We are a science toy brand that has its kits made under contract.
We want a solar powered snail robot kit: a palm-sized snail that a child builds by hand and then watches crawl in the sun.

1. Volume is 100,000 kits a year. This is a low-priced gift, so the cost of every piece and every tool matters.
2. Children from eight years build it without tools, screws, glue or soldering. No step may need a push of more than 70 N.
3. The kit has at most 50 pieces, bought parts included.
4. It runs on sunlight alone, with no battery and no switch. The supply is 1.2 V nominal, as in our other solar kits.
5. It crawls forward on a level, hard floor at 30 to 60 mm/s. Its gait should look like a creature's, not like a toy car's. Steering and reverse are not needed.
6. In full sun it starts by itself from whatever position it stopped in, with the sun up to 45 degrees off square to the surface that collects the light.
7. The child can aim that surface at the sun by hand, through at least 45 degrees, and it stays where it is set.
8. Built, it is no more than 95 mm long, 65 mm wide and 75 mm high, and weighs no more than 50 g.
9. It is plainly a snail, with a round shell and two feelers that give when knocked. The moving works can be seen from outside.
10. It survives a child leaning on the top of the shell with 50 N.
11. No wire can reach the moving works at any setting, and a tug on a wire must not load its solder joints at the motor.

# The design

**What the sun has to lift**

The motor's work is small but uneven. A gait that looks alive means that the snail rises and falls, so the drive has to lift it from the lowest point of each step. At the 50 g limit the weight is 0.49 N. Two other cases matter: a 50 N lean on the shell, and an eight-year-old's push of 70 N at most.

**Hooks instead of round wheels**

Round wheels need the least torque, but they roll like a car's. Cranked legs look right, but links and pivots at every corner use up the piece count. I choose four wheels of three curved hooks each, 24.6 mm across. Between two hooks the axle sinks by about 1.2 mm, which gives the bob.

At that low point the next hook touches the floor up to 4.9 mm ahead of the axle. With all four wheels in step, the lift takes 0.49 N × 4.9 mm = 2.4 mN m at the mass limit. At the 40 g that I expect, it takes 1.9 mN m, or about 2.0 with friction.

**243:1 in the neck**

A coreless motor 6 mm across and 12 mm long gives about 0.019 mN m at 30 mA and 8,000 rpm. The train is 30/7 × (32/7)³ × 19/32 = 243:1. With an assumed efficiency of 55 %, the axles get 0.019 × 243 × 0.55 = 2.5 mN m at 33 rpm. The snail crawls at π × 24.6 × 33 / 60 = about 42 mm/s.

One 7:32 step fewer leaves 53:1. That gives about 0.6 mN m and 190 mm/s, which is too weak and too fast. Two worm stages save gears, but at roughly 35 % each they leave 0.019 × 243 × 0.12 = 0.6 mN m.

The neck is about 18 mm across inside. The drive passes back and forth between two fixed 1.5 mm shafts there, so the gears stack into 11.5 mm. That leaves no room for the motor. It lies lengthwise in a housing on the back, inside the shell, and its pinion turns the corner through a face gear.

The three compound gears are identical, so one mould makes 300,000 a year. The third one's own pinion drives nothing; I accept that to save a tool.

**Both axles turning the same way**

The axles are 28 mm apart. Two equal gears meeting halfway would be 28 mm across and would reach the floor before the 24.6 mm wheels do. They would also turn the axles in opposite directions. Instead, each axle has a 19-tooth gear, and a 55-tooth idler sits 9 mm above the axles between them. Its hub is 6.7 mm long, so that 0.1 mm of play on its shaft moves the rim by only 0.2 mm. The rim passes the motor 0.8 mm away, or about 0.45 mm with all play taken up.

**Aiming the panel behind the shell**

A panel on top of the shell gets all the light, but it spoils the snail and exposes its wiring. I put a 28 × 18 mm, 1.2 V, 75 mA panel inside a clear amber shell, which should leave about 55 mA.

The panel is taped to a carrier that tilts about the shell's centre. The left side cap is the knob. Its post turns the carrier and ends in a split fork, 3.8 mm across the jaws, squeezed into a 3.55 mm socket in the right cap. That friction holds the setting. The shell's two joining posts stop the carrier after 52 degrees.

**Where a 50 N lean goes**

The shell sits on one stud on each side of the body, about 25 N each. The lean falls 6.3 mm behind the studs, so the shell also tips until it bears on the body. The shell's top lies 20.3 mm behind the front axle, so the rear axle takes 50 × 20.3 / 28 = 36 N. A lean to one side can put all of it on one wheel.

- Rear axle: the wheel's middle is 17.1 mm outside the body's bearing. 36 × 17.1 / 1.53 mm³ = about 400 MPa in the 2.5 mm shaft. Cold-drawn C45 yields near 500 MPa. A 2 mm shaft would see about 780 MPa and stay bent, and a plastic axle of either size would fail.
- Hook: just inside the shoe, the blade's leg is about 3.3 × 5 mm. 36 N × 6.0 mm / 8.9 mm³ = about 24 MPa, where ABS bears about 40. A leg of 2.7 mm would see nearly all of that.

**Fits that a child can close**

Plain press fits in plastic vary too much for small hands. Each plug therefore slides in its hole with 0.1 mm of room, and three pointed ribs at its root are crushed as it seats, at about 12 N a plug. The body has two plugs, so 24 N. Closing the shell takes five, so 60 N. The wheel hubs slide over the axle and grip only the last 2 mm, at an estimated 40 N.

The left body wall is weakened by the window that the idler reaches through, and the shell's socket pushes on it. The idler's shaft has only 0.1 mm of end room, so it props that wall. The idler has 0.45 mm of end play and stays free.

**Making the pieces**

- Body, shell, caps, carrier, hubs, shoes and eyes are injection moulded in ABS, in clear grades so that the works show. Body, shell and caps have 1.2 mm walls, with 1 degree of draft on their bosses.
- Gears are moulded in acetal, which runs dry on steel. Except on the motor pinion, the gates lie in wells, below the faces that rub.
- Axles and shafts are headed from C45 wire and nickel plated. Heading forms the axle's flange and gear seat without turning.
- Feelers are 0.3 mm stainless spring wire, coiled in one go with a closed loop at each end.
- Foam tape is die cut. The panel and the motor are bought, soldered to their leads, so the child never solders.

**Two leads, kept to the right**

Both leads run on the right side, away from the big gear. They are pinched in a notch in the carrier and again in a clip on the motor housing, so a tug should stop at the clip. Between the two lie 21 mm. The steepest tilt uses 18 mm, and it would take 26 mm to reach the gear.

**Order of building**

1. Tape the panel to the carrier. Hang a feeler and its eye on each body half.
2. Stand the three gear shafts in the right half. Add the face gear, the motor with its pinion, the other gears, and the axles with theirs.
3. Close the body and try it in the sun.
4. Press on the left shell and the knob, then the carrier from the open right side, and lay the leads in their clip.
5. Close the shell and press in the right cap. Add hubs and shoes.

Nothing needs service. The panel and motor are replaced as one set.

**Check against the brief**

1. Volume: the processes suit 100,000 kits a year, but cavities and cycle times have still to be worked out. Cost: not costed; pieces and tools must be priced before release.
2. Tool-free building: met. Push of 60 N at most: an estimate, to be tested.
3. Pieces: met, 44.
4. Sunlight alone at 1.2 V: met. Shade stops it.
5. Speed: about 42 mm/s by calculation, to be tested on real floors. Gait: met, with a bob of up to 1.2 mm.
6. Starting: the worst step needs 2.0 / 2.5 × 30 = 24 mA. At 45 degrees the panel gives 55 × cos 45° = 39 mA. To be tested, since the shell's loss is an estimate.
7. Aiming: met, 52 degrees. Holding by friction: to be tested.
8. Size: met, 82 × 55 × 64 mm. Mass: met, about 40 g by estimate.
9. Snail with visible works: met. The feelers give when knocked, but a hard pull bends the 0.3 mm wire for good.
10. 50 N lean: missed while the snail stands on the hooks' tips. There the lean also turns the axles, with up to 50 N × 4.9 mm = 245 mN m. The gears must then let the axles drive them until the next hooks touch, or teeth will strip. Before release, both axle gears must therefore be made to slip on their axles, well above the drive's 2.5 mN m but before a tooth gives. The slipping seat has still to be designed and its torque found by test, so the model doesn't have it yet. Between tips, axles and hooks hold by calculation, even with all 36 N on one wheel. On the tips, gears that don't give raise this to 50 × (20.3 + 4.9) / 28 = 45 N, or about 500 MPa in the rear axle, right at its yield. The seat must slip early enough to prevent that, or the axle must be thicker. The shell, its studs and the gears are to be tested.
11. Leads clear of the works: met once they are pressed into notch and clip, with 5 mm in hand before the gear. Tug: not shown. The clip squeezes two 0.6 mm leads into 1.1 mm; a pull test must prove its hold, or the jaws must be set closer.

One trade-off stays with the child. Hubs and shoes come in two hands, because left and right wheels mirror each other. Front and rear hooks also curl opposite ways, so each side takes both hands. The printed instructions show every wheel from outside: hooks that curl clockwise go front left and rear right, the others front right and rear left.

design.py (build123d, millimetres) builds the pieces and their assembly, and ends with product, the parts list, where each made piece names the folder of its shop programs. Its other words: bodies: what moves as one, the first standing still; joins: how the copies of a body hold; joints: a tree, each at 0 in the pose drawn; holds_by: the pair that keeps a setting, or hand, or load; stops: copies that meet at the end of a range; couples: gears, screws, belts and cables; rolls: how it runs on the floor; cables: drawn only; order: each copy with the way it comes from, and how far; show: about six seconds of the product at work; along: threaded on before the wire is fixed; in_place: wound, tied or threaded where it sits; yearly: how many are made in a year; spec: the ratings, loads, sizes and flows of such a product; drives: what moves each axis. Part 1 of 2:

FILE: design.py
import functools
import math

from build123d import *


# Body, shell and gears are drawn in side view: X toward the tail, Y up, Z to the snail's left, origin on the front axle.


def polar(length, angle):
    return Vector(length * math.cos(math.radians(angle)), length * math.sin(math.radians(angle)))


# Mouldings and fits; presses, CRUSH (of a plug's ribs), slips and plays are on the diameter
WALL, RIB, DRAFT, LEAD_IN, LAND = 1.2, 1.0, 1.0, 0.3, 2.8
SLOPE = math.tan(math.radians(DRAFT))
MOTOR_PRESS, PRESS, SLIP, PLAY, END_PLAY, SIDE_PLAY = 0.08, 0.02, 0.1, 0.2, 0.1, 0.15
GEAR_PLAY, SEAT_SLIP = 0.1, 0.04  # of a loose gear on its shaft, and of that shaft in its seats
CRUSH, CREST_H, CREST_L, CREST_RAMP, CREST_FLANK, RIB_ANGLES = 0.2, 0.4, 2.0, 0.6, 0.6, (30, 150, 270)

# Gear train, 243:1: motor pinion, face gear, three medium gears, front axle gear, big idler, rear axle gear.
# The three medium gears come from one mould. The third is an idler, since the belly has no room for a wheel that its pinion could reach.
MODULE, FINE_MODULE, PRESSURE_ANGLE, BACKLASH, TIP_ROOM = 0.45, 0.4, 20, 0.08, 0.25  # TIP_ROOM in modules
PINION_FLARE, WHEEL_FLARE = -0.15, 0.55  # the slope of a flank under the base circle
PINION_TEETH, FACE_TEETH, WHEEL_TEETH, AXLE_TEETH, BIG_TEETH = 7, 30, 32, 19, 55
RATIO = FACE_TEETH / PINION_TEETH * (WHEEL_TEETH / PINION_TEETH) ** 3 * AXLE_TEETH / WHEEL_TEETH
# Long teeth: the contact ratio of the 7:32 stages is 1.23, and 1.14 when all play has opened their centres by 0.14.
SHIFT, PINION_TIP, WHEEL_TIP = 0.7, 1.4, 0.7  # in modules
PINION_FORM = (MODULE, SHIFT, PINION_TIP, WHEEL_TIP + TIP_ROOM, PINION_FLARE)
WHEEL_FORM = (MODULE, -SHIFT, WHEEL_TIP, PINION_TIP + TIP_ROOM, WHEEL_FLARE)
MOTOR_FORM = (FINE_MODULE, 0.5, 1.3, 0.75, 0)  # module, shift, addendum, dedendum, flare
WHEEL_T, PINION_T, NOSE_D, NOSE_H, STACK_Z = 1.2, 2.15, 2.2, 0.3, -0.35
MEDIUM_H = WHEEL_T + PINION_T + NOSE_H
STACK_STEP = (MEDIUM_H + SIDE_PLAY) / 2
FACE_DROP, FACE_T = 3.35, 1.2
CROWN = ((5.8, 0.8, 0.3), (6.7, 1.1, 0.25))  # radius, tooth width at root and at tip
CROWN_H = 0.95
WELL_D, WELL_DEPTH, WELL_AT, AXLE_WELL_AT = 1.5, 0.3, 4.0, 3.0  # the gates lie sunk, outside the faces that run
AXLE_GEAR_T, GEAR_HUB_D, GEAR_HUB_T, GEAR_Z = 2.6, 4.9, 2.4, 4.6
BIG_T, BIG_WEB, BIG_RIM_D = 1.8, 1.2, 20.5
BIG_HUB_L = 6.7  # keeps the rim from wobbling
BIG_PLAY = 0.3  # to the left half's boss, which gives when the shell is pressed on
AXLE_D, AXLE_L, MEDIUM_D, MEDIUM_L, SHORT_D, SHORT_L, SHORT_Z, SHAFT_CHAMFER = 2.5, 42.0, 1.5, 18.0, 2.0, 12.5, 2.25, 0.3
GEAR_SEAT_D, KNURL_L, FLANGE_D, FLANGE_T = 2.8, 2.0, 3.9, 0.8
FLANGE_Z = GEAR_Z - AXLE_GEAR_T - GEAR_HUB_T

# Axes
WHEELBASE, NECK_ANGLE, LOWER_ANGLE, UPPER_ANGLE, MOTOR_ANGLE = 28.0, 120, 134, 116, 14
FRONT, REAR, SHELL, NECK = Vector(0, 0), Vector(WHEELBASE, 0), Vector(20.3, 24.8), polar(11, 135)
LOWER = polar(MODULE * (WHEEL_TEETH + AXLE_TEETH) / 2, LOWER_ANGLE)
UPPER = LOWER + polar(MODULE * (WHEEL_TEETH + PINION_TEETH) / 2, UPPER_ANGLE)
IDLER_REACH = MODULE * (BIG_TEETH + AXLE_TEETH) / 2
IDLER_ANGLE = math.degrees(math.acos(WHEELBASE / 2 / IDLER_REACH))
IDLER = polar(IDLER_REACH, IDLER_ANGLE)

# Coreless motor of size 0612, placed along its axis from the upper shaft; it lies right of the seam, away from the big gear
MOTOR_D, MOTOR_L, MOTOR_AT, MOTOR_Z, MOTOR_SHAFT_D, MOTOR_SHAFT_L = 6.0, 12.0, 10.6, -1.0, 0.8, 4.0
MOTOR_PINION_T, PINION_FLOOR = 3.0, 0.8
TERMINAL_D, TERMINAL_L, TERMINAL_SPACING, LEAD_D, LEAD_HOLE_D = 0.7, 0.6, 2.0, 0.6, 3.8
MOTOR_RPM, MOTOR_RATED, MOTOR_PEAK, EFFICIENCY = 8000, 0.019e-3, 0.037e-3, 0.55  # estimates under load; N m at 30 mA and at 55 mA
FACE_Z = MOTOR_Z - FACE_DROP

# Body
NECK_R, TAIL_R, BELLY_R, BACK_R, BELLY_DROP = 10.6, 5.6, 16.0, 28.0, 9.0
HEAD, TAIL = NECK + polar(23.3, NECK_ANGLE), Vector(43.2, -0.4)
HEAD_POST, TAIL_POST = NECK + polar(20, NECK_ANGLE), Vector(41, -0.5)
BELLY_KNEE = Vector(30, -7.7)
RAMP_AT, RAMP_ANGLE, RAMP_L, RAMP_W, RAMP_DEPTH, RAMP_FLARE = Vector(29.4, 1.5), 27, 11.0, 6.3, 4.0, 1.8
TAPER_FROM, TAPER_LAG, BELLY_FULLNESS, SEAM_OFFSET = 0.2, 2.2, 2.5, 0.3
TOWER_W, TOWER_H, TOWER_L, TOWER_BEVEL, TOWER_FOOT = 6.7, 4.3, 24.0, 3.6, Vector(21.5, 9)
POST_D, SOCKET_D, SPIGOT_D, SPIGOT_L, POST_BORE = 4.6, 5.6, 3.6, 2.8, 1.8
SHAFT_BOSS_D, AXLE_BOSS_D, STUD_D, STUD_TOP, GEAR_ROOM = 3.2, 4.8, 4.2, 9.8, 0.6
CRADLES, POCKET_ROOM = (13.5, 20.0), 0.35
CLIP_AT, CLIP_UP, CLIP_L, CLIP_TOP, LEAD_Z, LEAD_GRIP = 20.5, -0.6, 2.0, 10.3, 8.5, 1.1
SPOT_D, SPOT_FACES = 3.4, (9.8, 7.1)
PEG, PEG_D, PEG_ROOT_D, SLIT_FROM, SLIT_TO, SLIT_W = Vector(-23.6, 28.2), 2.0, 2.7, 2.8, 6.5, 1.2

# Shell; posts and pins by their distance and angle from its centre
SHELL_R, BULGE_R, BULGE_OFFSET, RECESS_R, RECESS_Z, SHELL_GAP = 27.0, 15.5, 1.4, 13.4, 12.0, 0.25
COLLAR_D, COLLAR_H, EAR_D, SQUARE, SQUARE_L, STUD_SOCKET_D = 10.4, 2.2, 2.4, 5.5, 3.0, 6.4
POST_REACH, POST_ANGLES, SHELL_POST_D, SHELL_SOCKET_D, SHELL_SOCKET_Z, SHELL_GRIP = 21.2, (174, -45), 4.6, 6.5, 4.0, 2.8
PIN_REACH, PIN_ANGLES, PIN_BOSS_D, PIN_D, PIN_L = 24.9, (122, 13), 3.5, 1.6, 2.6

# Side caps, carrier and panel
CAP_D, CAP_H, CAP_CROWN, CAP_EDGE_R = 26.2, 2.9, 0.7, 1.6
CAP_POST_D, CAP_BORE = 4.9, 2.1
FORK_D, FORK_L, FORK_SPREAD, FORK_PLAY, FORK_SLIT_W, FORK_SLIT_L = 3.5, 3.0, 0.3, 0.05, 1.1, 8.7
LUG_FLATS, LUG_RIB_AT, LUG_RIB_L, THRUST_PAD_L = 3.9, 1.0, 2.4, 4.0
CARRIER_L, CARRIER_W, CARRIER_T, CARRIER_Y, LUG_D, LUG_W = 43.5, 20.5, 1.4, 5.8, 7.0, 6.0
PANEL_L, PANEL_W, PANEL_T, FINGERS = 28.0, 18.0, 1.4, 9
PAD_AT, PAD_Z, PAD, PAD_T = -9.0, -2.5, 1.4, 0.3
LEAD_NOTCH_L, LEAD_BEND_R, LEAD_LOOP, LEAD_LOOP_ANGLE = 3.2, 2.0, Vector(19, 8, -4), 240  # the loop is placed like the motor
TAPE_L, TAPE_W, TAPE_T, TAPE_AT, TAPE_SPACING = 22.0, 7.0, 1.0, 4.2, 8.3  # the rear ends stand out behind the panel
TILT = 17

# Wheels: a three-spoke hub with hook blades, and a shoe over each blade
WHEEL_R, HOOK_SPAN, HEEL, HEEL_R, THROAT_R, LEG_W = 12.3, 66, 2.5, 3.3, 0.5, 5.4
SHOE_T, SHOE_W, SHOE_WALL, SHOE_EDGE_R, SHOE_FROM, SHOE_LAP = 4.0, 6.4, 1.0, 0.7, 6.6, 0.3
HUB_Z, HUB_D, SPOKE_W, SPOKE_T, SLEEVE_D, SLEEVE_L, NUB_D, NUB_H = 21.3, 6.0, 4.0, 5.0, 4.6, 10.1, 2.2, 0.9
SPOKE_RAMP, HUB_CORE_D, BLADE_RIBS, BLADE_RIB_L = 0.6, 1.4, (28, 60), 2.6
SPOKES = (0, 120, 240)
WHEEL_TURNS = {"front left": 108, "rear left": 22, "front right": 70, "rear right": 69}

# Antennae
WIRE_D, COIL_R, COIL_PITCH, COIL_TURNS, KNEE_R, WIRE_GRIP = 0.3, 1.4, 1.2, 11, 0.6, 0.08
ANTENNA_ANGLE, SPLAY, SPLAY_R, LOOP_Z, LEG_L, STALK_L = 109, 35, 1.0, 3.5, 7.0, 3.3
EYE_D, GROOVE_D, GROOVE_W, PUPIL_D = 5.5, 4.7, 0.8, 1.8
LOOP_TURN, LOOP_STEP = 680, 0.5  # both loops are wound shut like a key ring


# ---- Features that many pieces share


def boss(at, d, root, tip):
    """A round boss along Z, d across at its tip, drafted toward its root."""
    with BuildPart() as part:
        with BuildSketch(Plane.XZ):
            Polygon((0, tip), (d / 2, tip), (d / 2 + abs(root - tip) * SLOPE, root), (0, root), align=None)
        revolve(axis=Axis.Z)
    return part.part.moved(Location(at))


def spigot(at, d, root, tip):
    """A pin along Z, d across at its root and drafted from there to a lead-in at its tip."""
    end = d / 2 - abs(tip - root) * SLOPE
    with BuildPart() as part:
        with BuildSketch(Plane.XZ):
            Polygon((0, root), (d / 2, root), (end, tip - math.copysign(LEAD_IN, tip - root)), (end - LEAD_IN / 2, tip), (0, tip), align=None)
        revolve(axis=Axis.Z)
    return part.part.moved(Location(at))


def crush_ribs(crests, root, tip):
    """Pointed ribs along Z, ramped at the tip, that pressing flattens; each crest has a place and the angle that it faces."""
    knee = tip - math.copysign(CREST_RAMP, tip - root)
    with BuildPart() as one:
        for level, height in ((root, CREST_H + abs(knee - root) * SLOPE), (knee, CREST_H), (tip, CREST_H / 8)):
            with BuildSketch(Plane.XY.offset(level)):
                Polygon((height - CREST_H, 0), (-CREST_H, CREST_FLANK * height), (-CREST_H, -CREST_FLANK * height), align=None)
        loft(ruled=True)
    return [Pos(at.X, at.Y) * Rot(0, 0, angle) * one.part for at, angle in crests]


def plug(at, d, root, tip, ribbed=CREST_L):
    """A spigot that slides in a hole d across. Only three crush ribs at its root grip, with about 12 N, which leaves about 10 MPa in the socket."""
    with BuildPart() as part:
        add(spigot(at, d - SLIP, root, tip))
        add(crush_ribs([(at + polar((d + CRUSH) / 2, angle), angle) for angle in RIB_ANGLES], root, root + math.copysign(ribbed, tip - root)))
    return part.part


def bore(at, d, mouth, floor):
    """The room of a straight hole along Z with a lead-in at its mouth."""
    with BuildPart() as part:
        with BuildSketch(Plane.XZ):
            Polygon((0, mouth), (d / 2 + LEAD_IN / 2, mouth), (d / 2, mouth + math.copysign(LEAD_IN, floor - mouth)), (d / 2, floor), (0, floor), align=None)
        revolve(axis=Axis.Z)
    return part.part.moved(Location(at))


def shaft_hole(at, d, mouth, floor):
    """The room for a shaft along Z: a straight land at the floor, drafted from there to a lead-in at the mouth."""
    way, land = math.copysign(1, floor - mouth), min(LAND, abs(floor - mouth) - LEAD_IN - 0.1)
    wide = d / 2 + (abs(floor - mouth) - land - LEAD_IN) * SLOPE
    with BuildPart() as part:
        with BuildSketch(Plane.XZ):
            Polygon((0, mouth), (wide + LEAD_IN / 2, mouth), (wide, mouth + way * LEAD_IN), (d / 2, floor - way * land), (d / 2, floor), (0, floor), align=None)
        revolve(axis=Axis.Z)
    return part.part.moved(Location(at))


def press_seat(d, press, grip, mouth, floor):
    """The room for a shaft's end along Z: it slides in up to a short land, which grips it, and stops on the floor."""
    land = floor - math.copysign(grip, floor - mouth)
    cone = land - math.copysign(LEAD_IN, floor - mouth)
    with BuildPart() as part:
        with BuildSketch(Plane.XZ):
            Polygon((0, cone), ((d + SLIP) / 2, cone), ((d - press) / 2, land), ((d - press) / 2, floor), (0, floor), align=None)
        revolve(axis=Axis.Z)
        add(shaft_hole((0, 0), d + SLIP, mouth, cone))
    return part.part


def rib(at, angle, length, root, tip):
    """A straight rib, drafted from its tip to its root along Z."""
    with BuildPart() as part:
        with BuildSketch(Plane.XY.offset(tip)):
            with Locations(at):
                Rectangle(length, RIB, rotation=angle)
        extrude(amount=root - tip, taper=-DRAFT)
    return part.part


# ---- Body


def on_motor(along, up=0.0):
    return UPPER + polar(along, MOTOR_ANGLE) + polar(up, MOTOR_ANGLE + 90)


MOTOR = Plane(on_motor(MOTOR_AT) + Vector(0, 0, MOTOR_Z), x_dir=(0, 0, -1), z_dir=polar(-1, MOTOR_ANGLE))


def outlines(inset):
    """The belly line and the back line of the body at the seam, from head to tail."""
    down, lines = polar(-1, NECK_ANGLE), []
    knee = [BELLY_KNEE + Vector(0, inset)]
    for way, level, radius, more in ((1, inset - BELLY_DROP, BELLY_R - inset, knee), (-1, TAIL.Y + TAIL_R - inset, BACK_R + inset, [])):
        start = HEAD + polar(NECK_R - inset, NECK_ANGLE + 90 * way)
        with BuildLine() as line:
            FilletPolyline(start, start + down * ((level - start.Y) / down.Y), *more, TAIL - Vector(0, way * (TAIL_R - inset)), radius=radius)
        lines.append(line.wires()[0])
    return lines


def section(belly, back, half, fullness):
    """Half a section of the body, arched from a point of the belly to one of the back; a fullness of 2 is an ellipse, None a circle."""
    middle, across, points, power = (belly + back) / 2 - Vector(0, 0, SEAM_OFFSET), (belly - back) / 2, [], fullness or 2
    for angle in range(0, 181, 15):
        way = polar(1, angle)
        way /= (abs(way.X) ** power + abs(way.Y) ** power) ** (1 / power)
        points.append(middle + across * way.X + Vector(0, 0, half * way.Y))
    rise = Vector(0, 0, half * math.radians(15))
    arch = Edge.make_spline(points, [rise, -rise], parameters=list(range(len(points))), scale=False) if fullness else Edge.make_three_point_arc(*points[::6])
    return Face(Wire([arch, Edge.make_line(points[-1], points[0])]))


@functools.cache
def body_skin(inset, floor=0.0):
    """Head, neck, belly and tail as one loft with a dome at each end, inset under the outside."""
    belly, back = outlines(inset)
    head_r, tail_r, sections, steps = NECK_R - inset, TAIL_R - inset, [], 16
    for k in range(steps + 1):
        t = k / steps
        run = max(0, (t - TAPER_FROM) / (1 - TAPER_FROM))
        half = head_r - (NECK_R - TAIL_R) * math.sin(run**TAPER_LAG * math.pi / 2) ** 2
        fullness = 2 + (BELLY_FULLNESS - 2) * math.sin(math.pi * t**2.5) ** 2
        sections.append(section(belly @ t, back @ t, half, fullness if 0 < k < steps else None))
    domes = [Pos(centre.X, centre.Y, -SEAM_OFFSET) * Rot(0, 0, way - 90) * Solid.make_sphere(radius, angle1=0, angle3=180)
             for centre, radius, way in ((HEAD, head_r, NECK_ANGLE), (TAIL, tail_r, 0))]
    with BuildPart() as trunk:
        loft(sections)
    faces = [face for solid in (trunk.part, *domes) for face in solid.faces() if face.geom_type != GeomType.PLANE or abs(face.normal_at().Z) > 0.5]
    with BuildPart() as skin:
        add(Solid(Shell(faces)))
        split(bisect_by=Plane.XY.offset(floor))
    return skin.part


@functools.cache
def tower(inset, floor=0.0):
    """The motor housing that rises from the back into the shell, inset under the outside."""
    with BuildPart() as housing:
        with BuildSketch(Plane.XY.offset(floor)) as outline:
            Polygon(on_motor(3, TOWER_H), FRONT, (TOWER_FOOT.X, 0), TOWER_FOOT, on_motor(TOWER_L, -TOWER_H), on_motor(TOWER_L, TOWER_H), align=None)
            if inset:
                offset(amount=-inset, kind=Kind.INTERSECTION)
            fillet(outline.vertices(), 1.5 - inset)
        extrude(amount=TOWER_W - inset - floor, taper=DRAFT)
        bevel = Plane(on_motor(0, TOWER_H - TOWER_BEVEL) + Vector(0, 0, TOWER_W), z_dir=polar(1, MOTOR_ANGLE + 90) + Vector(0, 0, 1))
        split(bisect_by=bevel.offset(-inset), keep=Keep.BOTTOM)
    return housing.part


@functools.cache
def ramp(inset, floor=0.0):
    """The blend in which the tail's back rises to the shell's rim: the end of a leaning oval cone, inset under the outside."""
    up = polar(1, RAMP_ANGLE + 90)
    top = Plane(RAMP_AT - up * inset - Vector(0, 0, SEAM_OFFSET), x_dir=polar(1, RAMP_ANGLE), z_dir=up)
    with BuildPart() as cone:
        for depth in (-LEAD_IN, RAMP_DEPTH):
            with BuildSketch(top.offset(-depth)):
                Ellipse(RAMP_L - inset + RAMP_FLARE * depth / RAMP_DEPTH, RAMP_W - inset, rotation=180)
        loft()
        split(bisect_by=Plane(top.origin, z_dir=up + Vector(0, 0, SLOPE)), keep=Keep.BOTTOM)
        split(bisect_by=Plane.YZ.offset(REAR.X))
        split(bisect_by=Plane.XY.offset(floor))
    return cone.part


@functools.cache
def body_midwall():
    """All that lies inside the middle of a body half's wall, and under its seam."""
    with BuildPart() as inside:
        add(body_skin(WALL / 2))
        add(tower(WALL / 2))
        Box(160, 160, 20, align=(Align.CENTER, Align.CENTER, Align.MAX))
    return inside.part


@functools.cache
def gear_window():
    """The opening in the left half's back, through which the big gear and the rear axle gear reach."""
    with BuildPart() as window:
        with BuildSketch(Plane.XY.offset(-END_PLAY)):
            with Locations(IDLER):
                Circle(MODULE * (BIG_TEETH / 2 + WHEEL_TIP) + GEAR_ROOM)
            with Locations(REAR):
                Circle(MODULE * (AXLE_TEETH / 2 + PINION_TIP) + GEAR_ROOM)
            with Locations((0, 1)):
                Rectangle(100, 30, align=(Align.CENTER, Align.MIN), mode=Mode.INTERSECT)
        extrude(amount=TOWER_W - WALL + END_PLAY, taper=DRAFT)
    return window.part


def gear_pockets():
    """Shallow reliefs in the left half's wall, where the rims of the third gear and the rear axle gear come nearest."""
    rims = ((LOWER, WHEEL_TEETH / 2 + WHEEL_TIP, STACK_Z + 2 * STACK_STEP + WHEEL_T, GEAR_ROOM - END_PLAY), (REAR, AXLE_TEETH / 2 + PINION_TIP, GEAR_Z, POCKET_ROOM))
    pockets = []
    for at, tip, face, room in rims:
        with BuildPart() as pocket:
            add(boss(at, 2 * (MODULE * tip + room), face - WALL, face + room))
            fillet(pocket.edges().sort_by(Axis.Z)[-1], room)
        pockets.append(pocket.part)
    return pockets


def antenna_slit():
    with BuildPart() as slit:
        with BuildSketch(Plane.XY.offset(-END_PLAY)):
            with Locations(PEG + polar((SLIT_FROM + SLIT_TO) / 2, ANTENNA_ANGLE)):
                SlotOverall(SLIT_TO - SLIT_FROM, SLIT_W, rotation=ANTENNA_ANGLE)
        extrude(amount=NECK_R, taper=DRAFT)
    return slit.part


def motor_seat(side):
    """The room of the motor, of its shaft through the front wall, and of its leads through the end wall.
    The right half (side -1, lying like the left one) grips the motor between straight flanks; the left half only shuts it in."""
    seat_d = MOTOR_D + (SLIP if side > 0 else -MOTOR_PRESS)
    with BuildPart() as seat:
        for d, length in ((seat_d, -MOTOR_L), (2 * (MOTOR_SHAFT_D + PLAY), 2), (LEAD_HOLE_D, -MOTOR_L - 2)):
            with BuildSketch(MOTOR):
                with Locations((MOTOR_D / 2 + (1 - side) * MOTOR_Z, 0)):
                    SlotCenterToCenter(MOTOR_D, d)
            extrude(amount=length)
    return seat.part


def lead_clip():
    """Two jaws on the motor housing's right side. They pinch both leads, so that no pull reaches the motor, and the shell closes over them."""
    with BuildPart() as clip:
        with BuildSketch(Plane.XY.offset(CLIP_TOP)):
            with Locations(on_motor(CLIP_AT, CLIP_UP)):
                Rectangle(LEAD_GRIP + 2 * RIB + SLIP, CLIP_L, rotation=MOTOR_ANGLE)
        extrude(amount=TOWER_W - WALL / 2 - CLIP_TOP, taper=-DRAFT)
        with BuildSketch(Plane.XY.offset(LEAD_Z - LEAD_D / 2)):
            with Locations(on_motor(CLIP_AT, CLIP_UP)):
                Rectangle(LEAD_GRIP, 2 * CLIP_L, rotation=MOTOR_ANGLE)
        extrude(amount=CLIP_TOP - LEAD_Z + LEAD_D, taper=-DRAFT, mode=Mode.SUBTRACT)
        chamfer(clip.edges().group_by(Axis.Z)[-1].sort_by_distance(on_motor(CLIP_AT, CLIP_UP))[:2], LEAD_IN)
    return clip.part


def clipped(fittings, room):
    """Bosses and ribs, cut off in the middle of the wall that they stand on."""
    with BuildPart() as inside:
        add(fittings)
        add(room, mode=Mode.INTERSECT)
    return inside.part


def body_half(side, fittings):
    """A hollow half with what both have: stud, antenna peg and slit, motor cradle, and the given bosses and ribs."""
    cradle = [rib(on_motor(along, -0.1), MOTOR_ANGLE + 90, 2 * TOWER_H - 0.6, TOWER_W, 0) for along in (MOTOR_AT - RIB / 2 - 2 * END_PLAY, *CRADLES)]
    # An antenna's loop stops on the peg's shoulder, and the two halves' pegs all but meet, so that it can't slide off
    seat = LOOP_Z + WIRE_D / 2
    peg = [boss(PEG, PEG_ROOT_D, NECK_R, seat), spigot(PEG, PEG_D, seat, END_PLAY)]
    with BuildPart() as half:
        add(body_skin(0))
        add([tower(0), ramp(0)])
        add([body_skin(WALL, -END_PLAY), tower(WALL, -END_PLAY)], mode=Mode.SUBTRACT)
        add(plug(IDLER, STUD_D, TOWER_W - WALL / 2, STUD_TOP, CREST_L + WALL / 2))  # shut in between the shell's halves
        add(clipped([*fittings, *cradle, *peg], body_midwall()))
        add([antenna_slit(), motor_seat(side)], mode=Mode.SUBTRACT)
    return half.part


def spot_faces():
    return [boss(at, SPOT_D, NECK_R + 1, level) for at, level in AXLE_HOLES]


JOINING_POSTS = ((HEAD_POST, NECK_R - WALL - 0.6), (TAIL_POST, TAIL_R - WALL - 0.6))  # with the depth of their hollows
AXLE_HOLES = tuple(zip((FRONT, REAR), SPOT_FACES))  # with the hole's end


@functools.cache
def make_left_body():
    gear_top, gear_side, idler_side = STACK_Z + MEDIUM_H + SIDE_PLAY, GEAR_Z + SIDE_PLAY, GEAR_Z + BIG_PLAY
    shafts = ((UPPER, gear_top + STACK_STEP), (LOWER, gear_top + 2 * STACK_STEP))
    with BuildPart() as left:
        add(body_half(1, [
            *(boss(at, SHAFT_BOSS_D, NECK_R, tip) for at, tip in shafts),
            *(boss(at, POST_D, NECK_R, 0) for at, _ in JOINING_POSTS),
            rib(HEAD_POST, NECK_ANGLE + 90, 2 * NECK_R, NECK_R, 4)]))
        add(gear_window(), mode=Mode.SUBTRACT)
        add(gear_pockets(), mode=Mode.SUBTRACT)
        add(clipped([boss(at, AXLE_BOSS_D, NECK_R, tip) for at, tip in ((FRONT, gear_side), (REAR, gear_side), (IDLER, idler_side))], body_midwall()))
        add([plug(at, SPIGOT_D, 0, -SPIGOT_L) for at, _ in JOINING_POSTS])
        add([boss(at, POST_BORE - 0.3, -SPIGOT_L, depth) for at, depth in JOINING_POSTS], mode=Mode.SUBTRACT)
        add([shaft_hole(at, MEDIUM_D + SEAT_SLIP, tip, MEDIUM_L / 2 + 2 * PLAY) for at, tip in shafts], mode=Mode.SUBTRACT)
        add(spot_faces(), mode=Mode.SUBTRACT)
        add([shaft_hole(at, AXLE_D + PLAY, gear_side, end) for at, end in AXLE_HOLES], mode=Mode.SUBTRACT)
        # The short shaft props this wall against the shell's push on the stud, so that the big gear stays free
        add(shaft_hole(IDLER, SHORT_D + SEAT_SLIP, idler_side, SHORT_Z + SHORT_L / 2 + END_PLAY), mode=Mode.SUBTRACT)
    return left.part


@functools.cache
def right_body_mirrored():
    """The right half, lying like the left one."""
    shafts = ((UPPER, END_PLAY - FACE_Z), (LOWER, SIDE_PLAY - STACK_Z))
    axle_tip, idler_tip, bed = FLANGE_T + SIDE_PLAY - FLANGE_Z, BIG_HUB_L + SIDE_PLAY - GEAR_Z, RIB / 2 - TOWER_H
    with BuildPart() as back_wall:
        with BuildSketch():
            trace(outlines(WALL)[1].edges().filter_by(GeomType.CIRCLE)[0].trim(0.1, 0.97), line_width=RIB)
        extrude(amount=TOWER_W, dir=(0, 0, 1), taper=-DRAFT)
        split(bisect_by=Plane(on_motor(0, bed), z_dir=polar(-1, MOTOR_ANGLE + 90)))
    with BuildPart() as right:
        add(body_half(-1, [
            *(boss(at, SHAFT_BOSS_D, NECK_R, tip) for at, tip in shafts),
            *(boss(at, AXLE_BOSS_D, NECK_R, axle_tip) for at in (FRONT, REAR)),
            *(boss(at, SOCKET_D, NECK_R, 0) for at, _ in JOINING_POSTS),
            boss(IDLER, STUD_D - 0.2, TOWER_W, idler_tip),
            rib(HEAD_POST, NECK_ANGLE + 90, 2 * NECK_R, NECK_R, 0.5),
            rib(on_motor((MOTOR_AT + TOWER_L - 1) / 2, bed), MOTOR_ANGLE, TOWER_L - MOTOR_AT, TOWER_W, 0),
            back_wall.part]))
        add(lead_clip())
        add([bore(at, SPIGOT_D, 0, SPIGOT_L + PLAY) for at, _ in JOINING_POSTS], mode=Mode.SUBTRACT)
        add([boss(at, SPIGOT_D - 0.5, SPIGOT_L, depth) for at, depth in JOINING_POSTS], mode=Mode.SUBTRACT)
        add([shaft_hole(at, MEDIUM_D + SEAT_SLIP, tip, MEDIUM_L / 2) for at, tip in shafts], mode=Mode.SUBTRACT)
        add(spot_faces(), mode=Mode.SUBTRACT)
        add([shaft_hole(at, AXLE_D + PLAY, axle_tip, end) for at, end in AXLE_HOLES], mode=Mode.SUBTRACT)
        add(shaft_hole(IDLER, SHORT_D + SEAT_SLIP, idler_tip, SHORT_L / 2 - SHORT_Z), mode=Mode.SUBTRACT)
        add(stud_core(), mode=Mode.SUBTRACT)
    return right.part


def stud_core():
    """The hollow of the right half's stud, open to the outside."""
    return boss(IDLER, SHORT_D - 0.2, STUD_TOP + 1, SHORT_L / 2 - SHORT_Z + WALL)


def make_right_body():
    with BuildPart() as right:
        add(right_body_mirrored())
        mirror(about=Plane.XY, mode=Mode.REPLACE)
    return right.part


# ---- Shell, about its own centre


@functools.cache
def shell_skin(inset, floor=0.0):
    """A shell half as a solid of revolution with the cap's recess, inset under the outside."""
    centre, radius = Vector(SHELL_R - BULGE_R, -BULGE_OFFSET), BULGE_R - inset
    seam = Vector(centre.X + math.sqrt(radius**2 - (floor - centre.Y) ** 2), floor)
    rim = Vector(RECESS_R + inset, centre.Y + math.sqrt(radius**2 - (RECESS_R + inset - centre.X) ** 2))
    with BuildPart() as skin:
        with BuildSketch(Plane.XZ) as profile:
            with BuildLine():
                RadiusArc(seam, rim, -radius)
                Polyline(rim, (rim.X - 0.1, RECESS_Z - inset), (0, RECESS_Z - inset), (0, floor), seam)
            make_face()
            if not inset:
                fillet(profile.vertices().sort_by(Axis.Y)[-1], 0.4)
        revolve(axis=Axis.Z)
    return Rot(0, 0, -90) * skin.part


@functools.cache
def shell_midwall():
    """All that lies inside the middle of a shell half's wall, and under its seam."""
    with BuildPart() as inside:
        add(shell_skin(WALL / 2))
        Box(100, 100, 20, align=(Align.CENTER, Align.CENTER, Align.MAX))
    return inside.part


def shell_notch():
    """The room that the body takes where the shell straddles it."""
    return [skin(-SHELL_GAP, -END_PLAY).moved(Location(-SHELL)) for skin in (body_skin, tower, ramp)]


def square(size):
    with BuildSketch() as outline:
        RectangleRounded(size, size, 0.6 + (size - SQUARE) / 2, rotation=45)
    return outline.sketch


def shell_half(fittings):
    """A hollow half with what both have: cap recess with collar and square hole, stud socket, notch, and the given posts."""
    stud, top, socket_face = IDLER - SHELL, BULGE_R, TOWER_W + SHELL_GAP + 0.05
    with BuildPart() as half:
        add(shell_skin(0))
        add(shell_skin(WALL, -END_PLAY), mode=Mode.SUBTRACT)
        add(clipped([*fittings, boss(stud, STUD_SOCKET_D, top, socket_face)], shell_midwall()))
        add(shaft_hole(stud, STUD_D, socket_face, STUD_TOP + 0.3), mode=Mode.SUBTRACT)
        with BuildSketch(Plane.XY.offset(RECESS_Z)):
            Circle(COLLAR_D / 2)
            with PolarLocations(COLLAR_D / 2 + 0.5, 2):
                Circle(EAR_D / 2)
            Circle(COLLAR_D / 2 - RIB, mode=Mode.SUBTRACT)
        extrude(amount=COLLAR_H)
        extrude(Plane.XY.offset(RECESS_Z - WALL) * square(SQUARE + 2 * RIB), amount=WALL - SQUARE_L)
        extrude(square(SQUARE), amount=top, mode=Mode.SUBTRACT)
        chamfer(half.edges().filter_by(lambda e: abs(e.center().Z - RECESS_Z) < 1e-3 and math.hypot(e.center().X, e.center().Y) < SQUARE * 0.7 and e.length < SQUARE), LEAD_IN)
        for room in shell_notch():
            add(room, mode=Mode.SUBTRACT)
    return half.part


def post_hollow(at, d, mouth):
    """The hollow of a post, d across at its mouth and drafted from there down to the shell's wall."""
    return clipped(boss(at, d - 2 * (BULGE_R - mouth) * SLOPE, mouth, BULGE_R), shell_skin(WALL, -END_PLAY) + boss(at, SHELL_SOCKET_D, 0, -SHELL_SOCKET_Z))


POSTS, PINS = [polar(POST_REACH, a) for a in POST_ANGLES], [polar(PIN_REACH, a) for a in PIN_ANGLES]


@functools.cache
def make_left_shell():
    shoulder = SHELL_SOCKET_Z + PLAY  # short of the socket, so that the halves close on their seam
    with BuildPart() as left:
        add(shell_half([*(boss(at, SHELL_POST_D + 0.5, BULGE_R, shoulder) for at in POSTS), *(boss(at, PIN_BOSS_D - 0.5, BULGE_R, 0) for at in PINS)]))
        add([plug(at, SHELL_POST_D, shoulder, SHELL_SOCKET_Z - SHELL_GRIP) for at in POSTS])
        add([post_hollow(at, SHELL_POST_D - 2 * RIB, SHELL_SOCKET_Z - SHELL_GRIP) for at in POSTS], mode=Mode.SUBTRACT)
        add([plug(at, PIN_D, 0, -PIN_L) for at in PINS])
    return left.part


@functools.cache
def right_shell_mirrored():
    """The right half, lying like the left one."""
    with BuildPart() as right:
        add(shell_half([*(boss(at, SHELL_SOCKET_D, BULGE_R, -SHELL_SOCKET_Z) for at in POSTS), *(boss(at, PIN_BOSS_D, BULGE_R, 0) for at in PINS)]))
        add([bore(at, SHELL_POST_D, -SHELL_SOCKET_Z, SHELL_GRIP + PLAY - SHELL_SOCKET_Z) for at in POSTS], mode=Mode.SUBTRACT)
        add([post_hollow(at, SHELL_POST_D, SHELL_GRIP + PLAY - SHELL_SOCKET_Z) for at in POSTS], mode=Mode.SUBTRACT)
        add([bore(at, PIN_D, 0, PIN_L + 0.3) for at in PINS], mode=Mode.SUBTRACT)
    return right.part


def make_right_shell():
    with BuildPart() as right:
        add(right_shell_mirrored())
        mirror(about=Plane.XY, mode=Mode.REPLACE)
    return right.part


# ---- Side caps: the rim lies on Z = 0, the post points down


def cap_skin(inset, floor=0.0):
    """A shallow dome with a rounded edge, inset under the outside; the middle of the crown is flat."""
    edge, crown = Vector(CAP_D / 2 - inset - 0.1, CAP_H - inset), Vector(COLLAR_D / 2, CAP_H + CAP_CROWN - inset)
    with BuildPart() as skin:
        with BuildSketch(Plane.XZ) as profile:
            with BuildLine():
                TangentArc(crown, edge, tangent=(1, 0))
                Polyline(edge, (CAP_D / 2 - inset, floor), (0, floor), (0, crown.Y), crown)
            make_face()
            fillet(profile.vertices().sort_by_distance(Plane.XY.from_local_coords(edge))[0], CAP_EDGE_R - inset)
        revolve(axis=Axis.Z)
    return skin.part


CAP_ROOF, ROUND_CAP_Z = CAP_H + CAP_CROWN - WALL, RECESS_Z + PLAY


def lug_seat(less):
    """The round post's section with the two flats that turn the carrier."""
    with BuildSketch() as outline:
        Circle((CAP_POST_D - less) / 2)
        Rectangle(2 * CAP_POST_D, LUG_FLATS - less, mode=Mode.INTERSECT)
    return outline.sketch


def make_round_cap():
    """The left cap is the knob that tilts the panel. Its post ends in a fork, which the square post squeezes into a friction spring."""
    shoulder = LUG_W / 2 - ROUND_CAP_Z
    tip = shoulder - LUG_W - FORK_L
    crests = [(Vector(x * LUG_RIB_AT, y * (LUG_FLATS + CRUSH) / 2), 90 * y) for x in (1, -1) for y in (1, -1)]
    with BuildPart() as cap:
        add(cap_skin(0))
        add(cap_skin(WALL, -END_PLAY), mode=Mode.SUBTRACT)
        add(boss((0, 0), CAP_POST_D + 0.1, CAP_ROOF + 0.2, shoulder))
        extrude(Plane.XY.offset(shoulder) * lug_seat(SLIP), amount=-LUG_W, taper=DRAFT)
        add(crush_ribs(crests, shoulder, shoulder - LUG_RIB_L))
        with BuildSketch(Plane.XY.offset(tip)):
            SlotOverall(FORK_D + FORK_SPREAD, FORK_D)
        extrude(amount=FORK_L)
        chamfer(cap.edges().group_by(Axis.Z)[0], LEAD_IN)
        with BuildSketch(Plane.XY.offset(tip)):
            Circle(CAP_BORE / 2)
        extrude(amount=CAP_ROOF - WALL - tip, taper=0.6, mode=Mode.SUBTRACT)
        with BuildSketch(Plane.XY.offset(tip)):
            Rectangle(FORK_SLIT_W, CAP_POST_D + 1)
        extrude(amount=FORK_SLIT_L, taper=0.6, mode=Mode.SUBTRACT)
    return cap.part


def make_square_cap():
    """The right cap is keyed in its shell half by its square post, which grips with a crush rib on each flat."""
    tip, post, socket = LUG_W / 2 - RECESS_Z, square(SQUARE - SEAT_SLIP), FORK_D + FORK_PLAY
    with BuildPart() as cap:
        add(cap_skin(0))
        add(cap_skin(WALL, -END_PLAY), mode=Mode.SUBTRACT)
        extrude(post, amount=CAP_ROOF + 0.2, taper=-DRAFT)
        extrude(post, amount=tip, taper=DRAFT / 2)
        add(crush_ribs([(polar((SQUARE + CRUSH) / 2, angle), angle) for angle in range(45, 360, 90)], CAP_ROOF + 0.1, -CREST_L))
        add(bore((0, 0), socket, tip, tip + FORK_L + PLAY), mode=Mode.SUBTRACT)
        add(boss((0, 0), socket - 0.4, tip + FORK_L, CAP_ROOF), mode=Mode.SUBTRACT)
    return cap.part


# ---- Carrier, tape and panel, about the caps' axis

CARRIER_TOP = CARRIER_Y + CARRIER_T


def lug_holes(reach):
    """The seat for the round post and the window above it, drafted toward the left as far as reach."""
    start = LUG_W / 2 + PLAY
    with BuildPart() as holes:
        with BuildSketch(Plane.XY.offset(-start)):
            add(lug_seat(2 * (LUG_W + PLAY) * SLOPE))
            with Locations((0, CARRIER_Y - 0.6)):
                Rectangle(LUG_D - 2 * WALL - 0.2, 2, align=(Align.CENTER, Align.MAX))
        extrude(amount=start + reach, taper=-DRAFT)
    return holes.part


def make_carrier():
    with BuildPart() as carrier:
        with BuildSketch(Plane.XZ.offset(-CARRIER_TOP)):
            SlotOverall(CARRIER_L, CARRIER_W)
        extrude(amount=CARRIER_T, taper=2)
        with BuildSketch(Plane.XZ.offset(-CARRIER_TOP)):  # a pad bears on the left shell, which takes a pull on the knob
            with Locations((0, RECESS_Z - WALL - SIDE_PLAY)):
                Rectangle(THRUST_PAD_L, WALL, align=(Align.CENTER, Align.MAX))
        extrude(amount=CARRIER_T, taper=2)
        with BuildSketch(Plane.XZ.offset(-CARRIER_TOP)):  # a notch in the right edge pinches both leads
            with Locations((PAD_AT, -CARRIER_W / 2)):
                Rectangle(LEAD_GRIP, 2 * LEAD_NOTCH_L)
                Rectangle(LEAD_GRIP + PLAY, LEAD_GRIP + PLAY, rotation=45)
        extrude(amount=CARRIER_T, mode=Mode.SUBTRACT)
        with BuildSketch():
            with BuildLine():
                ThreePointArc((-LUG_D / 2, 0), (0, -LUG_D / 2), (LUG_D / 2, 0))
                Polyline((LUG_D / 2, 0), (LUG_D / 2 + 0.1, CARRIER_Y), (-LUG_D / 2 - 0.1, CARRIER_Y), (-LUG_D / 2, 0))
            make_face()
        extrude(amount=LUG_W, both=True)
        for way in (1, -1):  # the lug's cheeks are drafted
            cheek = Plane((0, CARRIER_Y / 2, way * LUG_W / 2), z_dir=(0, -SLOPE, way))
            with BuildSketch(cheek):
                Rectangle(3 * LUG_D, 3 * LUG_D)
            add(extrude(amount=LUG_W, mode=Mode.PRIVATE).split(Plane.XZ.offset(-CARRIER_Y)), mode=Mode.SUBTRACT)
        add(lug_holes(LUG_W), mode=Mode.SUBTRACT)
    return carrier.part


def make_tape():
    with BuildPart() as tape:
        with BuildSketch():
            RectangleRounded(TAPE_L, TAPE_W, 0.5)
        extrude(amount=TAPE_T)
    return tape.part


def make_panel():
    """Cells under resin on a backing board, with collector lines, a bus bar at each end and two solder pads below."""
    with BuildPart() as panel:
        Box(PANEL_L, PANEL_W, PANEL_T, align=(Align.CENTER, Align.CENTER, Align.MIN))
        chamfer(panel.edges().group_by(Axis.Z)[-1], 0.4)
        with BuildSketch(Plane.XY.offset(PANEL_T)):
            with GridLocations(0, (PANEL_W - 3.8) / (FINGERS - 1), 1, FINGERS):
                Rectangle(PANEL_L - 3, 0.2)
            with GridLocations(PANEL_L - 3, 0, 2, 1):
                Rectangle(0.9, PANEL_W - 3)
        extrude(amount=0.1)
        with BuildSketch():
            with Locations((PAD_AT, -PAD_Z)), GridLocations(TERMINAL_SPACING, 0, 2, 1):
                Rectangle(PAD, PAD)
        extrude(amount=-PAD_T)
    return panel.part


# ---- Gears and shafts


@functools.cache
def teeth(count, module, shift, addendum, dedendum, flare):
    """An involute outline with a tooth on +X; under the base circle a wheel's teeth widen, and a pinion's are relieved for the wheel's long tips."""
    pitch, slope = module * count / 2, math.radians(PRESSURE_ANGLE)
    base, root, tip = pitch * math.cos(slope), pitch - module * dedendum, pitch + module * addendum
    thickness = module * (math.pi / 2 + 2 * shift * math.tan(slope)) - BACKLASH / 2

    def half_angle(radius):
        roll = math.acos(min(1, base / radius))
        return math.degrees(thickness / 2 / pitch + math.tan(slope) - slope - math.tan(roll) + roll)

    start = max(base, root)
    radii = [start + (tip - start) * (k / 4) ** 1.5 for k in range(5)]
    foot = half_angle(root) - math.degrees(flare * (root - start) / root)
    with BuildLine() as tooth:
        for way in (-1, 1):
            Spline(*(polar(r, way * half_angle(r)) for r in radii))
            if root < base:
                Line(polar(root, way * foot), polar(base, way * half_angle(base)))
        RadiusArc(polar(tip, -half_angle(tip)), polar(tip, half_angle(tip)), -tip)
        RadiusArc(polar(root, foot), polar(root, 360 / count - foot), -root)
    with BuildSketch() as outline:
        make_face([edge.rotate(Axis.Z, 360 * k / count) for k in range(count) for edge in tooth.edges()])
    return outline.sketch


def gate_well(reach):
    """A dimple in a gear's back, in which the gate's stub stands below the face."""
    return boss((reach, 0), WELL_D - 0.1, 0, WELL_DEPTH)


def make_motor_pinion():
    """It grips the motor's smooth shaft with three crush ribs, and its bore is blind, so that it stops on the shaft's end."""
    with BuildPart() as pinion:
        extrude(teeth(PINION_TEETH, *MOTOR_FORM), amount=MOTOR_PINION_T, dir=(0, 0, 1))
        add(boss((0, 0), MOTOR_SHAFT_D + SEAT_SLIP, MOTOR_PINION_T, PINION_FLOOR), mode=Mode.SUBTRACT)
        add(bore((0, 0), MOTOR_SHAFT_D, MOTOR_PINION_T, MOTOR_PINION_T - 2 * LEAD_IN), mode=Mode.SUBTRACT)
        add(crush_ribs([(polar((MOTOR_SHAFT_D - CRUSH) / 2, angle), angle + 180) for angle in RIB_ANGLES], PINION_FLOOR, PINION_FLOOR + CREST_L))
    return pinion.part


def make_face_gear():
    height = STACK_Z + STACK_STEP - SIDE_PLAY - FACE_Z
    with BuildPart() as tooth:
        for radius, foot, crest in CROWN:
            with BuildSketch(Plane.YZ.offset(radius)):
                Polygon((-foot / 2, FACE_T), (foot / 2, FACE_T), (crest / 2, FACE_T + CROWN_H), (-crest / 2, FACE_T + CROWN_H), align=None)
        loft(ruled=True)
    with BuildPart() as gear:
        Cylinder(CROWN[1][0] + 0.05, FACE_T, align=(Align.CENTER, Align.CENTER, Align.MIN))
        with PolarLocations(0, FACE_TEETH):
            add(tooth.part)
        extrude(teeth(PINION_TEETH, *PINION_FORM), amount=height - NOSE_H, dir=(0, 0, 1))
        add(boss((0, 0), NOSE_D, height - NOSE_H, height))  # a smooth nose keeps the teeth's ends off the next gear
        add([bore((0, 0), MEDIUM_D + GEAR_PLAY, 0, height), gate_well(WELL_AT)], mode=Mode.SUBTRACT)
    return gear.part


def make_medium_gear():
    with BuildPart() as gear:
        extrude(teeth(WHEEL_TEETH, *WHEEL_FORM), amount=WHEEL_T, dir=(0, 0, 1))
        extrude(teeth(PINION_TEETH, *PINION_FORM), amount=WHEEL_T + PINION_T, dir=(0, 0, 1))
        add(boss((0, 0), NOSE_D, WHEEL_T + PINION_T, MEDIUM_H))
        add([bore((0, 0), MEDIUM_D + GEAR_PLAY, 0, MEDIUM_H), gate_well(WELL_AT)], mode=Mode.SUBTRACT)
    return gear.part


def make_axle_gear():
    """It slides over the axle's end and shank, and grips only the thicker seat at the flange."""
    height = AXLE_GEAR_T + GEAR_HUB_T
    with BuildPart() as gear:
        extrude(teeth(AXLE_TEETH, *PINION_FORM), amount=AXLE_GEAR_T, dir=(0, 0, 1))
        add(boss((0, 0), GEAR_HUB_D, AXLE_GEAR_T, height))
        add(bore((0, 0), GEAR_SEAT_D - PRESS, height, height - KNURL_L - 2 * LEAD_IN), mode=Mode.SUBTRACT)
        Hole((AXLE_D + SLIP) / 2)
        add(gate_well(AXLE_WELL_AT), mode=Mode.SUBTRACT)
    return gear.part


def make_big_gear():
    with BuildPart() as gear:
        extrude(teeth(BIG_TEETH, *WHEEL_FORM), amount=BIG_T, dir=(0, 0, 1))
        with BuildSketch(Plane.XY.offset(BIG_T)):
            Circle(BIG_RIM_D / 2)
            Circle(GEAR_HUB_D / 2, mode=Mode.SUBTRACT)
        extrude(amount=BIG_WEB - BIG_T, mode=Mode.SUBTRACT)
        add(boss((0, 0), GEAR_HUB_D - 0.3, BIG_T, BIG_HUB_L))
        add([bore((0, 0), SHORT_D + GEAR_PLAY, BIG_HUB_L, 0), gate_well(WELL_AT)], mode=Mode.SUBTRACT)
    return gear.part


def shaft(d, length):
    with BuildPart() as part:
        Cylinder(d / 2, length)
        chamfer(part.edges().filter_by(GeomType.CIRCLE), SHAFT_CHAMFER)
    return part.part


# Radius and height along the axle, from its right end: shank, flange, the gear's seat, shank
AXLE_PROFILE = [
    (0, -AXLE_L / 2), (AXLE_D / 2 - SHAFT_CHAMFER, -AXLE_L / 2), (AXLE_D / 2, SHAFT_CHAMFER - AXLE_L / 2),
    (AXLE_D / 2, FLANGE_Z - FLANGE_T), (FLANGE_D / 2, FLANGE_Z - FLANGE_T), (FLANGE_D / 2, FLANGE_Z),
    (GEAR_SEAT_D / 2, FLANGE_Z), (GEAR_SEAT_D / 2, FLANGE_Z + KNURL_L), (AXLE_D / 2, FLANGE_Z + KNURL_L + LEAD_IN),
    (AXLE_D / 2, AXLE_L / 2 - SHAFT_CHAMFER), (AXLE_D / 2 - SHAFT_CHAMFER, AXLE_L / 2), (0, AXLE_L / 2),
]


def make_axle():
    """Both ends and the gear's seat are knurled; the flange stops the gear and runs against the right half."""
    with BuildPart() as axle:
        with BuildSketch(Plane.XZ):
            Polygon(*AXLE_PROFILE, align=None)
        revolve(axis=Axis.Z)
    return axle.part


def make_medium_shaft():
    return shaft(MEDIUM_D, MEDIUM_L)


def make_short_shaft():
    return shaft(SHORT_D, SHORT_L)


def make_motor_case():
    with BuildPart() as case:
        Cylinder(MOTOR_D / 2, MOTOR_L, align=(Align.CENTER, Align.CENTER, Align.MAX))
        chamfer(case.edges().filter_by(GeomType.CIRCLE), 0.2)
        with Locations((0, 0, -MOTOR_L)), GridLocations(0, TERMINAL_SPACING, 1, 2):
            Cylinder(TERMINAL_D / 2, TERMINAL_L, align=(Align.CENTER, Align.CENTER, Align.MAX))
        Hole((MOTOR_SHAFT_D + 0.04) / 2, MOTOR_L - 2)
    return case.part


def make_motor_rotor():
    with BuildPart() as rotor:
        with Locations((0, 0, MOTOR_SHAFT_L)):
            Cylinder(MOTOR_SHAFT_D / 2, MOTOR_SHAFT_L + MOTOR_L - 2.1, align=(Align.CENTER, Align.CENTER, Align.MAX))
    return rotor.part


# ---- Wheels: the inner face of the spokes lies on Z = 0; hand 1 curls anticlockwise, seen from outside


def hook(inset, hand, start):
    """The outline of a hook whose spoke lies along X, inset from the shoe's outside."""
    outer, inner, heel, throat = WHEEL_R - inset, WHEEL_R - SHOE_T + inset, inset - HEEL, LEG_W - HEEL - inset
    heel_r, throat_r = HEEL_R - inset, THROAT_R + inset
    heel_centre = Vector(math.sqrt((outer - heel_r) ** 2 - (heel + heel_r) ** 2), heel + heel_r)
    throat_centre = Vector(math.sqrt((inner - throat_r) ** 2 - (throat + throat_r) ** 2), throat + throat_r)
    with BuildSketch() as outline:
        with BuildLine():
            Polyline((throat_centre.X, throat), (start, throat), (start, heel), (heel_centre.X, heel))
            RadiusArc((heel_centre.X, heel), heel_centre.normalized() * outer, -heel_r)
            RadiusArc(heel_centre.normalized() * outer, polar(outer, HOOK_SPAN), -outer)
            ThreePointArc(polar(outer, HOOK_SPAN), polar((outer + inner) / 2, HOOK_SPAN) + polar((outer - inner) / 2, HOOK_SPAN + 90), polar(inner, HOOK_SPAN))
            RadiusArc(polar(inner, HOOK_SPAN), throat_centre.normalized() * inner, inner)
            RadiusArc(throat_centre.normalized() * inner, (throat_centre.X, throat), throat_r)
        make_face()
        if hand < 0:
            mirror(about=Plane.XZ, mode=Mode.REPLACE)
    return outline.sketch


def shoe_channel(hand):
    """The room for a blade, lofted from mouth to floor, since a tapered extrusion can fail on this outline."""
    with BuildPart() as channel:
        sections = [hook(SHOE_WALL + (level - SHOE_LAP) * SLOPE, hand, SHOE_FROM - 1).face().moved(Pos(0, 0, level)) for level in (0, SHOE_LAP + SPOKE_T)]
        loft(sections, ruled=True)
    return channel.part


def shoe(hand):
    with BuildPart() as part:
        extrude(hook(0, hand, SHOE_FROM), amount=SHOE_W, dir=(0, 0, 1), taper=DRAFT)
        fillet(part.edges().group_by(Axis.Z)[-1].filter_by(lambda e: e.geom_type != GeomType.LINE or abs((e % 0).X) > 0.5), SHOE_EDGE_R)
        add(shoe_channel(hand), mode=Mode.SUBTRACT)
    return part.part

def hub(hand):
    axle_end, crest = AXLE_L / 2 - HUB_Z, SHOE_WALL - CRUSH / 2 + (BLADE_RIB_L - CREST_RAMP) * SLOPE
    crests = [(polar(radius, hand * angle), hand * angle + facing) for angle in BLADE_RIBS for radius, facing in ((WHEEL_R - crest, 0), (WHEEL_R - SHOE_T + crest, 180))]
    with BuildPart() as arm:
        extrude(hook(SHOE_WALL + SLIP / 4, hand, SHOE_FROM - 1), amount=SPOKE_T, dir=(0, 0, 1), taper=DRAFT)
        add(crush_ribs(crests, 0, BLADE_RIB_L))
        with BuildSketch() as spoke:  # it runs into the blade on ramps, without a notch
            with Locations((SHOE_FROM, hand * (LEG_W / 2 - HEEL))):
                Rectangle(SHOE_FROM - 2, SPOKE_W, align=(Align.MAX, Align.CENTER))
            chamfer(spoke.vertices().group_by(Axis.X)[-1], SPOKE_RAMP)
        extrude(amount=SPOKE_T, taper=DRAFT)
    with BuildPart() as part:
        add(boss((0, 0), HUB_D, 0, SPOKE_T + 0.3))
        fillet(part.edges().sort_by(Axis.Z)[-1], 0.25)
        with PolarLocations(0, len(SPOKES)):
            add(arm.part)
        add(spigot((0, 0), NUB_D, SPOKE_T, SPOKE_T + NUB_H))
        add(boss((0, 0), SLEEVE_D, 0, -SLEEVE_L))
        add(press_seat(AXLE_D, PRESS, KNURL_L, -SLEEVE_L, axle_end), mode=Mode.SUBTRACT)
        add(boss((0, 0), HUB_CORE_D, axle_end, SPOKE_T - WALL), mode=Mode.SUBTRACT)
    return part.part


def make_hub_a():
    return hub(-1)


def make_hub_b():
    return hub(1)


def make_shoe_a():
    return shoe(-1)


def make_shoe_b():
    with BuildPart() as part:
        add(make_shoe_a())
        mirror(about=Plane.XZ, mode=Mode.REPLACE)
    return part.part


# ---- Antennae: the lower loop lies round the origin, the leg leaves along Y and splays toward Z


def key_ring(radius):
    """A closed loop of nearly two turns, which a pull draws tight; its middle half turn steps over to the second layer."""
    flat, step = [("bend", (LOOP_TURN - 180) / 4, radius, 0)] * 2, math.degrees(math.asin(LOOP_STEP / 2 / radius))
    return [*flat, ("turn", step), ("bend", 180, radius, 0), ("turn", step), *flat]


LOOP_R, EYE_LOOP_R = (PEG_D + WIRE_D) / 2 - WIRE_GRIP, (GROOVE_D + WIRE_D) / 2 - WIRE_GRIP
LOOP_BACK = math.degrees(math.acos(KNEE_R / (LOOP_R + KNEE_R)))
COIL_SLOPE, COIL_SIDE = math.degrees(math.atan(COIL_PITCH / (2 * math.pi * COIL_R))), math.degrees(math.atan(COIL_R / KNEE_R))
ANTENNA_START = Plane(polar(LOOP_R, LOOP_BACK - LOOP_TURN) - Vector(0, 0, LOOP_STEP),
                      x_dir=polar(-1, LOOP_BACK - LOOP_TURN), z_dir=polar(1, LOOP_BACK - LOOP_TURN + 90))
ANTENNA = [
    *key_ring(LOOP_R), ("turn", 180), ("bend", LOOP_BACK, KNEE_R, 0), ("feed", 0.4),  # loop on the peg
    ("turn", -90), ("bend", SPLAY, SPLAY_R, 0), ("feed", LEG_L),  # leg through the slit
    ("turn", -COIL_SIDE), ("bend", 90 - COIL_SLOPE, KNEE_R, 0), ("turn", 90),
    ("bend", 360 * COIL_TURNS - 180 + 2 * COIL_SIDE, COIL_R, COIL_PITCH),  # coil
    ("turn", 90), ("bend", 90 - COIL_SLOPE, KNEE_R, 0), ("turn", -COIL_SIDE), ("feed", STALK_L),
    *key_ring(EYE_LOOP_R),  # loop in the eye's groove
]


@functools.cache
def antenna_path():
    """The wire's centre line, from its feeds, turns and bends."""
    at, heading, toward, edges = ANTENNA_START.origin, ANTENNA_START.z_dir, ANTENNA_START.x_dir, []
    for word, amount, *bend in ANTENNA:
        if word == "turn":
            toward = toward.rotate(Axis((0, 0, 0), heading), amount)
        elif word == "feed":
            edges.append(Edge.make_line(at, at := at + heading * amount))
        else:
            radius, pitch = bend
            normal = (heading.cross(toward) + heading * (pitch / (2 * math.pi * radius))).normalized()
            count = math.ceil(amount / 360)
            for _ in range(count):
                ring, angle = Plane(at + toward * radius, x_dir=-toward, z_dir=normal), amount / count
                edges.append(ring * (Edge.make_helix(pitch, pitch * angle / 360, radius) if pitch else Edge.make_circle(radius, start_angle=0, end_angle=angle)))
                heading, toward = (way.rotate(Axis((0, 0, 0), normal), angle) for way in (heading, toward))
                at = ring.origin - toward * radius + normal * (pitch * angle / 360)
    return edges


def make_antenna():
    with BuildPart() as antenna:
        with BuildSketch(ANTENNA_START):
            Circle(WIRE_D / 2)
        sweep(path=Wire(antenna_path()))
    return antenna.part


def make_eye():
    """A ball with a groove for the antenna's loop and a sunk pupil toward Z."""
    with BuildPart() as eye:
        with BuildSketch(Plane.XZ):
            Circle(EYE_D / 2)
            split(bisect_by=Plane.YZ)
            Polygon((GROOVE_D / 2, -GROOVE_W / 2), (EYE_D / 2, -GROOVE_W / 2 - 0.1), (EYE_D / 2, GROOVE_W / 2 + 0.1), (GROOVE_D / 2, GROOVE_W / 2), align=None, mode=Mode.SUBTRACT)
        revolve(axis=Axis.Z)
        add(pupil(), mode=Mode.SUBTRACT)
    return eye.part


def pupil():
    with BuildPart() as room:
        with BuildSketch(Plane.XZ):
            Polygon((0, -1.2), (PUPIL_D / 2 - 0.1, -1.2), (PUPIL_D / 2, 1.8), (PUPIL_D, EYE_D / 2), (0, EYE_D / 2), align=None)
        revolve(axis=Axis.Z)
    return room.part


# ---- Places


def in_mesh(turn, count, other, toward):
    """How the other gear stands when this one stands at turn; toward is the direction from this one to the other."""
    return toward + 180 + 180 / other - (turn - toward) * count / other


def place(at, z=0.0, turn=0.0, flipped=False):
    return SIDE * Pos(at.X, at.Y, z) * Rot(0, 0, turn) * Rot(180 * flipped, 0, 0)


def spot(at, z=0.0):
    return list(place(at, z).position)


SIDE = Plane((0, 0, WHEEL_R), x_dir=(0, -1, 0), z_dir=(-1, 0, 0)).location
LEFT, RIGHT, FORWARD = [-1, 0, 0], [1, 0, 0], [0, 1, 0]
THIRD_TURN = in_mesh(0, AXLE_TEETH, WHEEL_TEETH, LOWER_ANGLE)
SECOND_TURN = in_mesh(THIRD_TURN, WHEEL_TEETH, PINION_TEETH, UPPER_ANGLE)
FIRST_TURN = in_mesh(SECOND_TURN, WHEEL_TEETH, PINION_TEETH, UPPER_ANGLE + 180)
FACE_TURN = in_mesh(FIRST_TURN, WHEEL_TEETH, PINION_TEETH, UPPER_ANGLE)
ROTOR_TURN = -(FACE_TURN - MOTOR_ANGLE + 180 / FACE_TEETH) * FACE_TEETH / PINION_TEETH
BIG_TURN = in_mesh(0, AXLE_TEETH, BIG_TEETH, IDLER_ANGLE)
REAR_TURN = in_mesh(BIG_TURN, BIG_TEETH, AXLE_TEETH, -IDLER_ANGLE)
DRIVE, TILTED = SIDE * MOTOR.location, place(SHELL, 0, -TILT)
ON_CARRIER = TILTED * Pos(0, CARRIER_TOP) * Rot(-90, 0, 0)
WHEELS = {name: place(FRONT if "front" in name else REAR, -HUB_Z if "right" in name else HUB_Z, turn, "right" in name) for name, turn in WHEEL_TURNS.items()}
A_WHEELS, B_WHEELS = [WHEELS["front left"], WHEELS["rear right"]], [WHEELS["front right"], WHEELS["rear left"]]
ANTENNAE = [place(PEG, way * LOOP_Z, ANTENNA_ANGLE - 90) * Rot(0, 90 - 90 * way, 0) for way in (1, -1)]
EYES = [antenna * Pos(antenna_path()[-3].arc_center) * Rot(0, -90 * way, 0) for antenna, way in zip(ANTENNAE, (1, -1))]
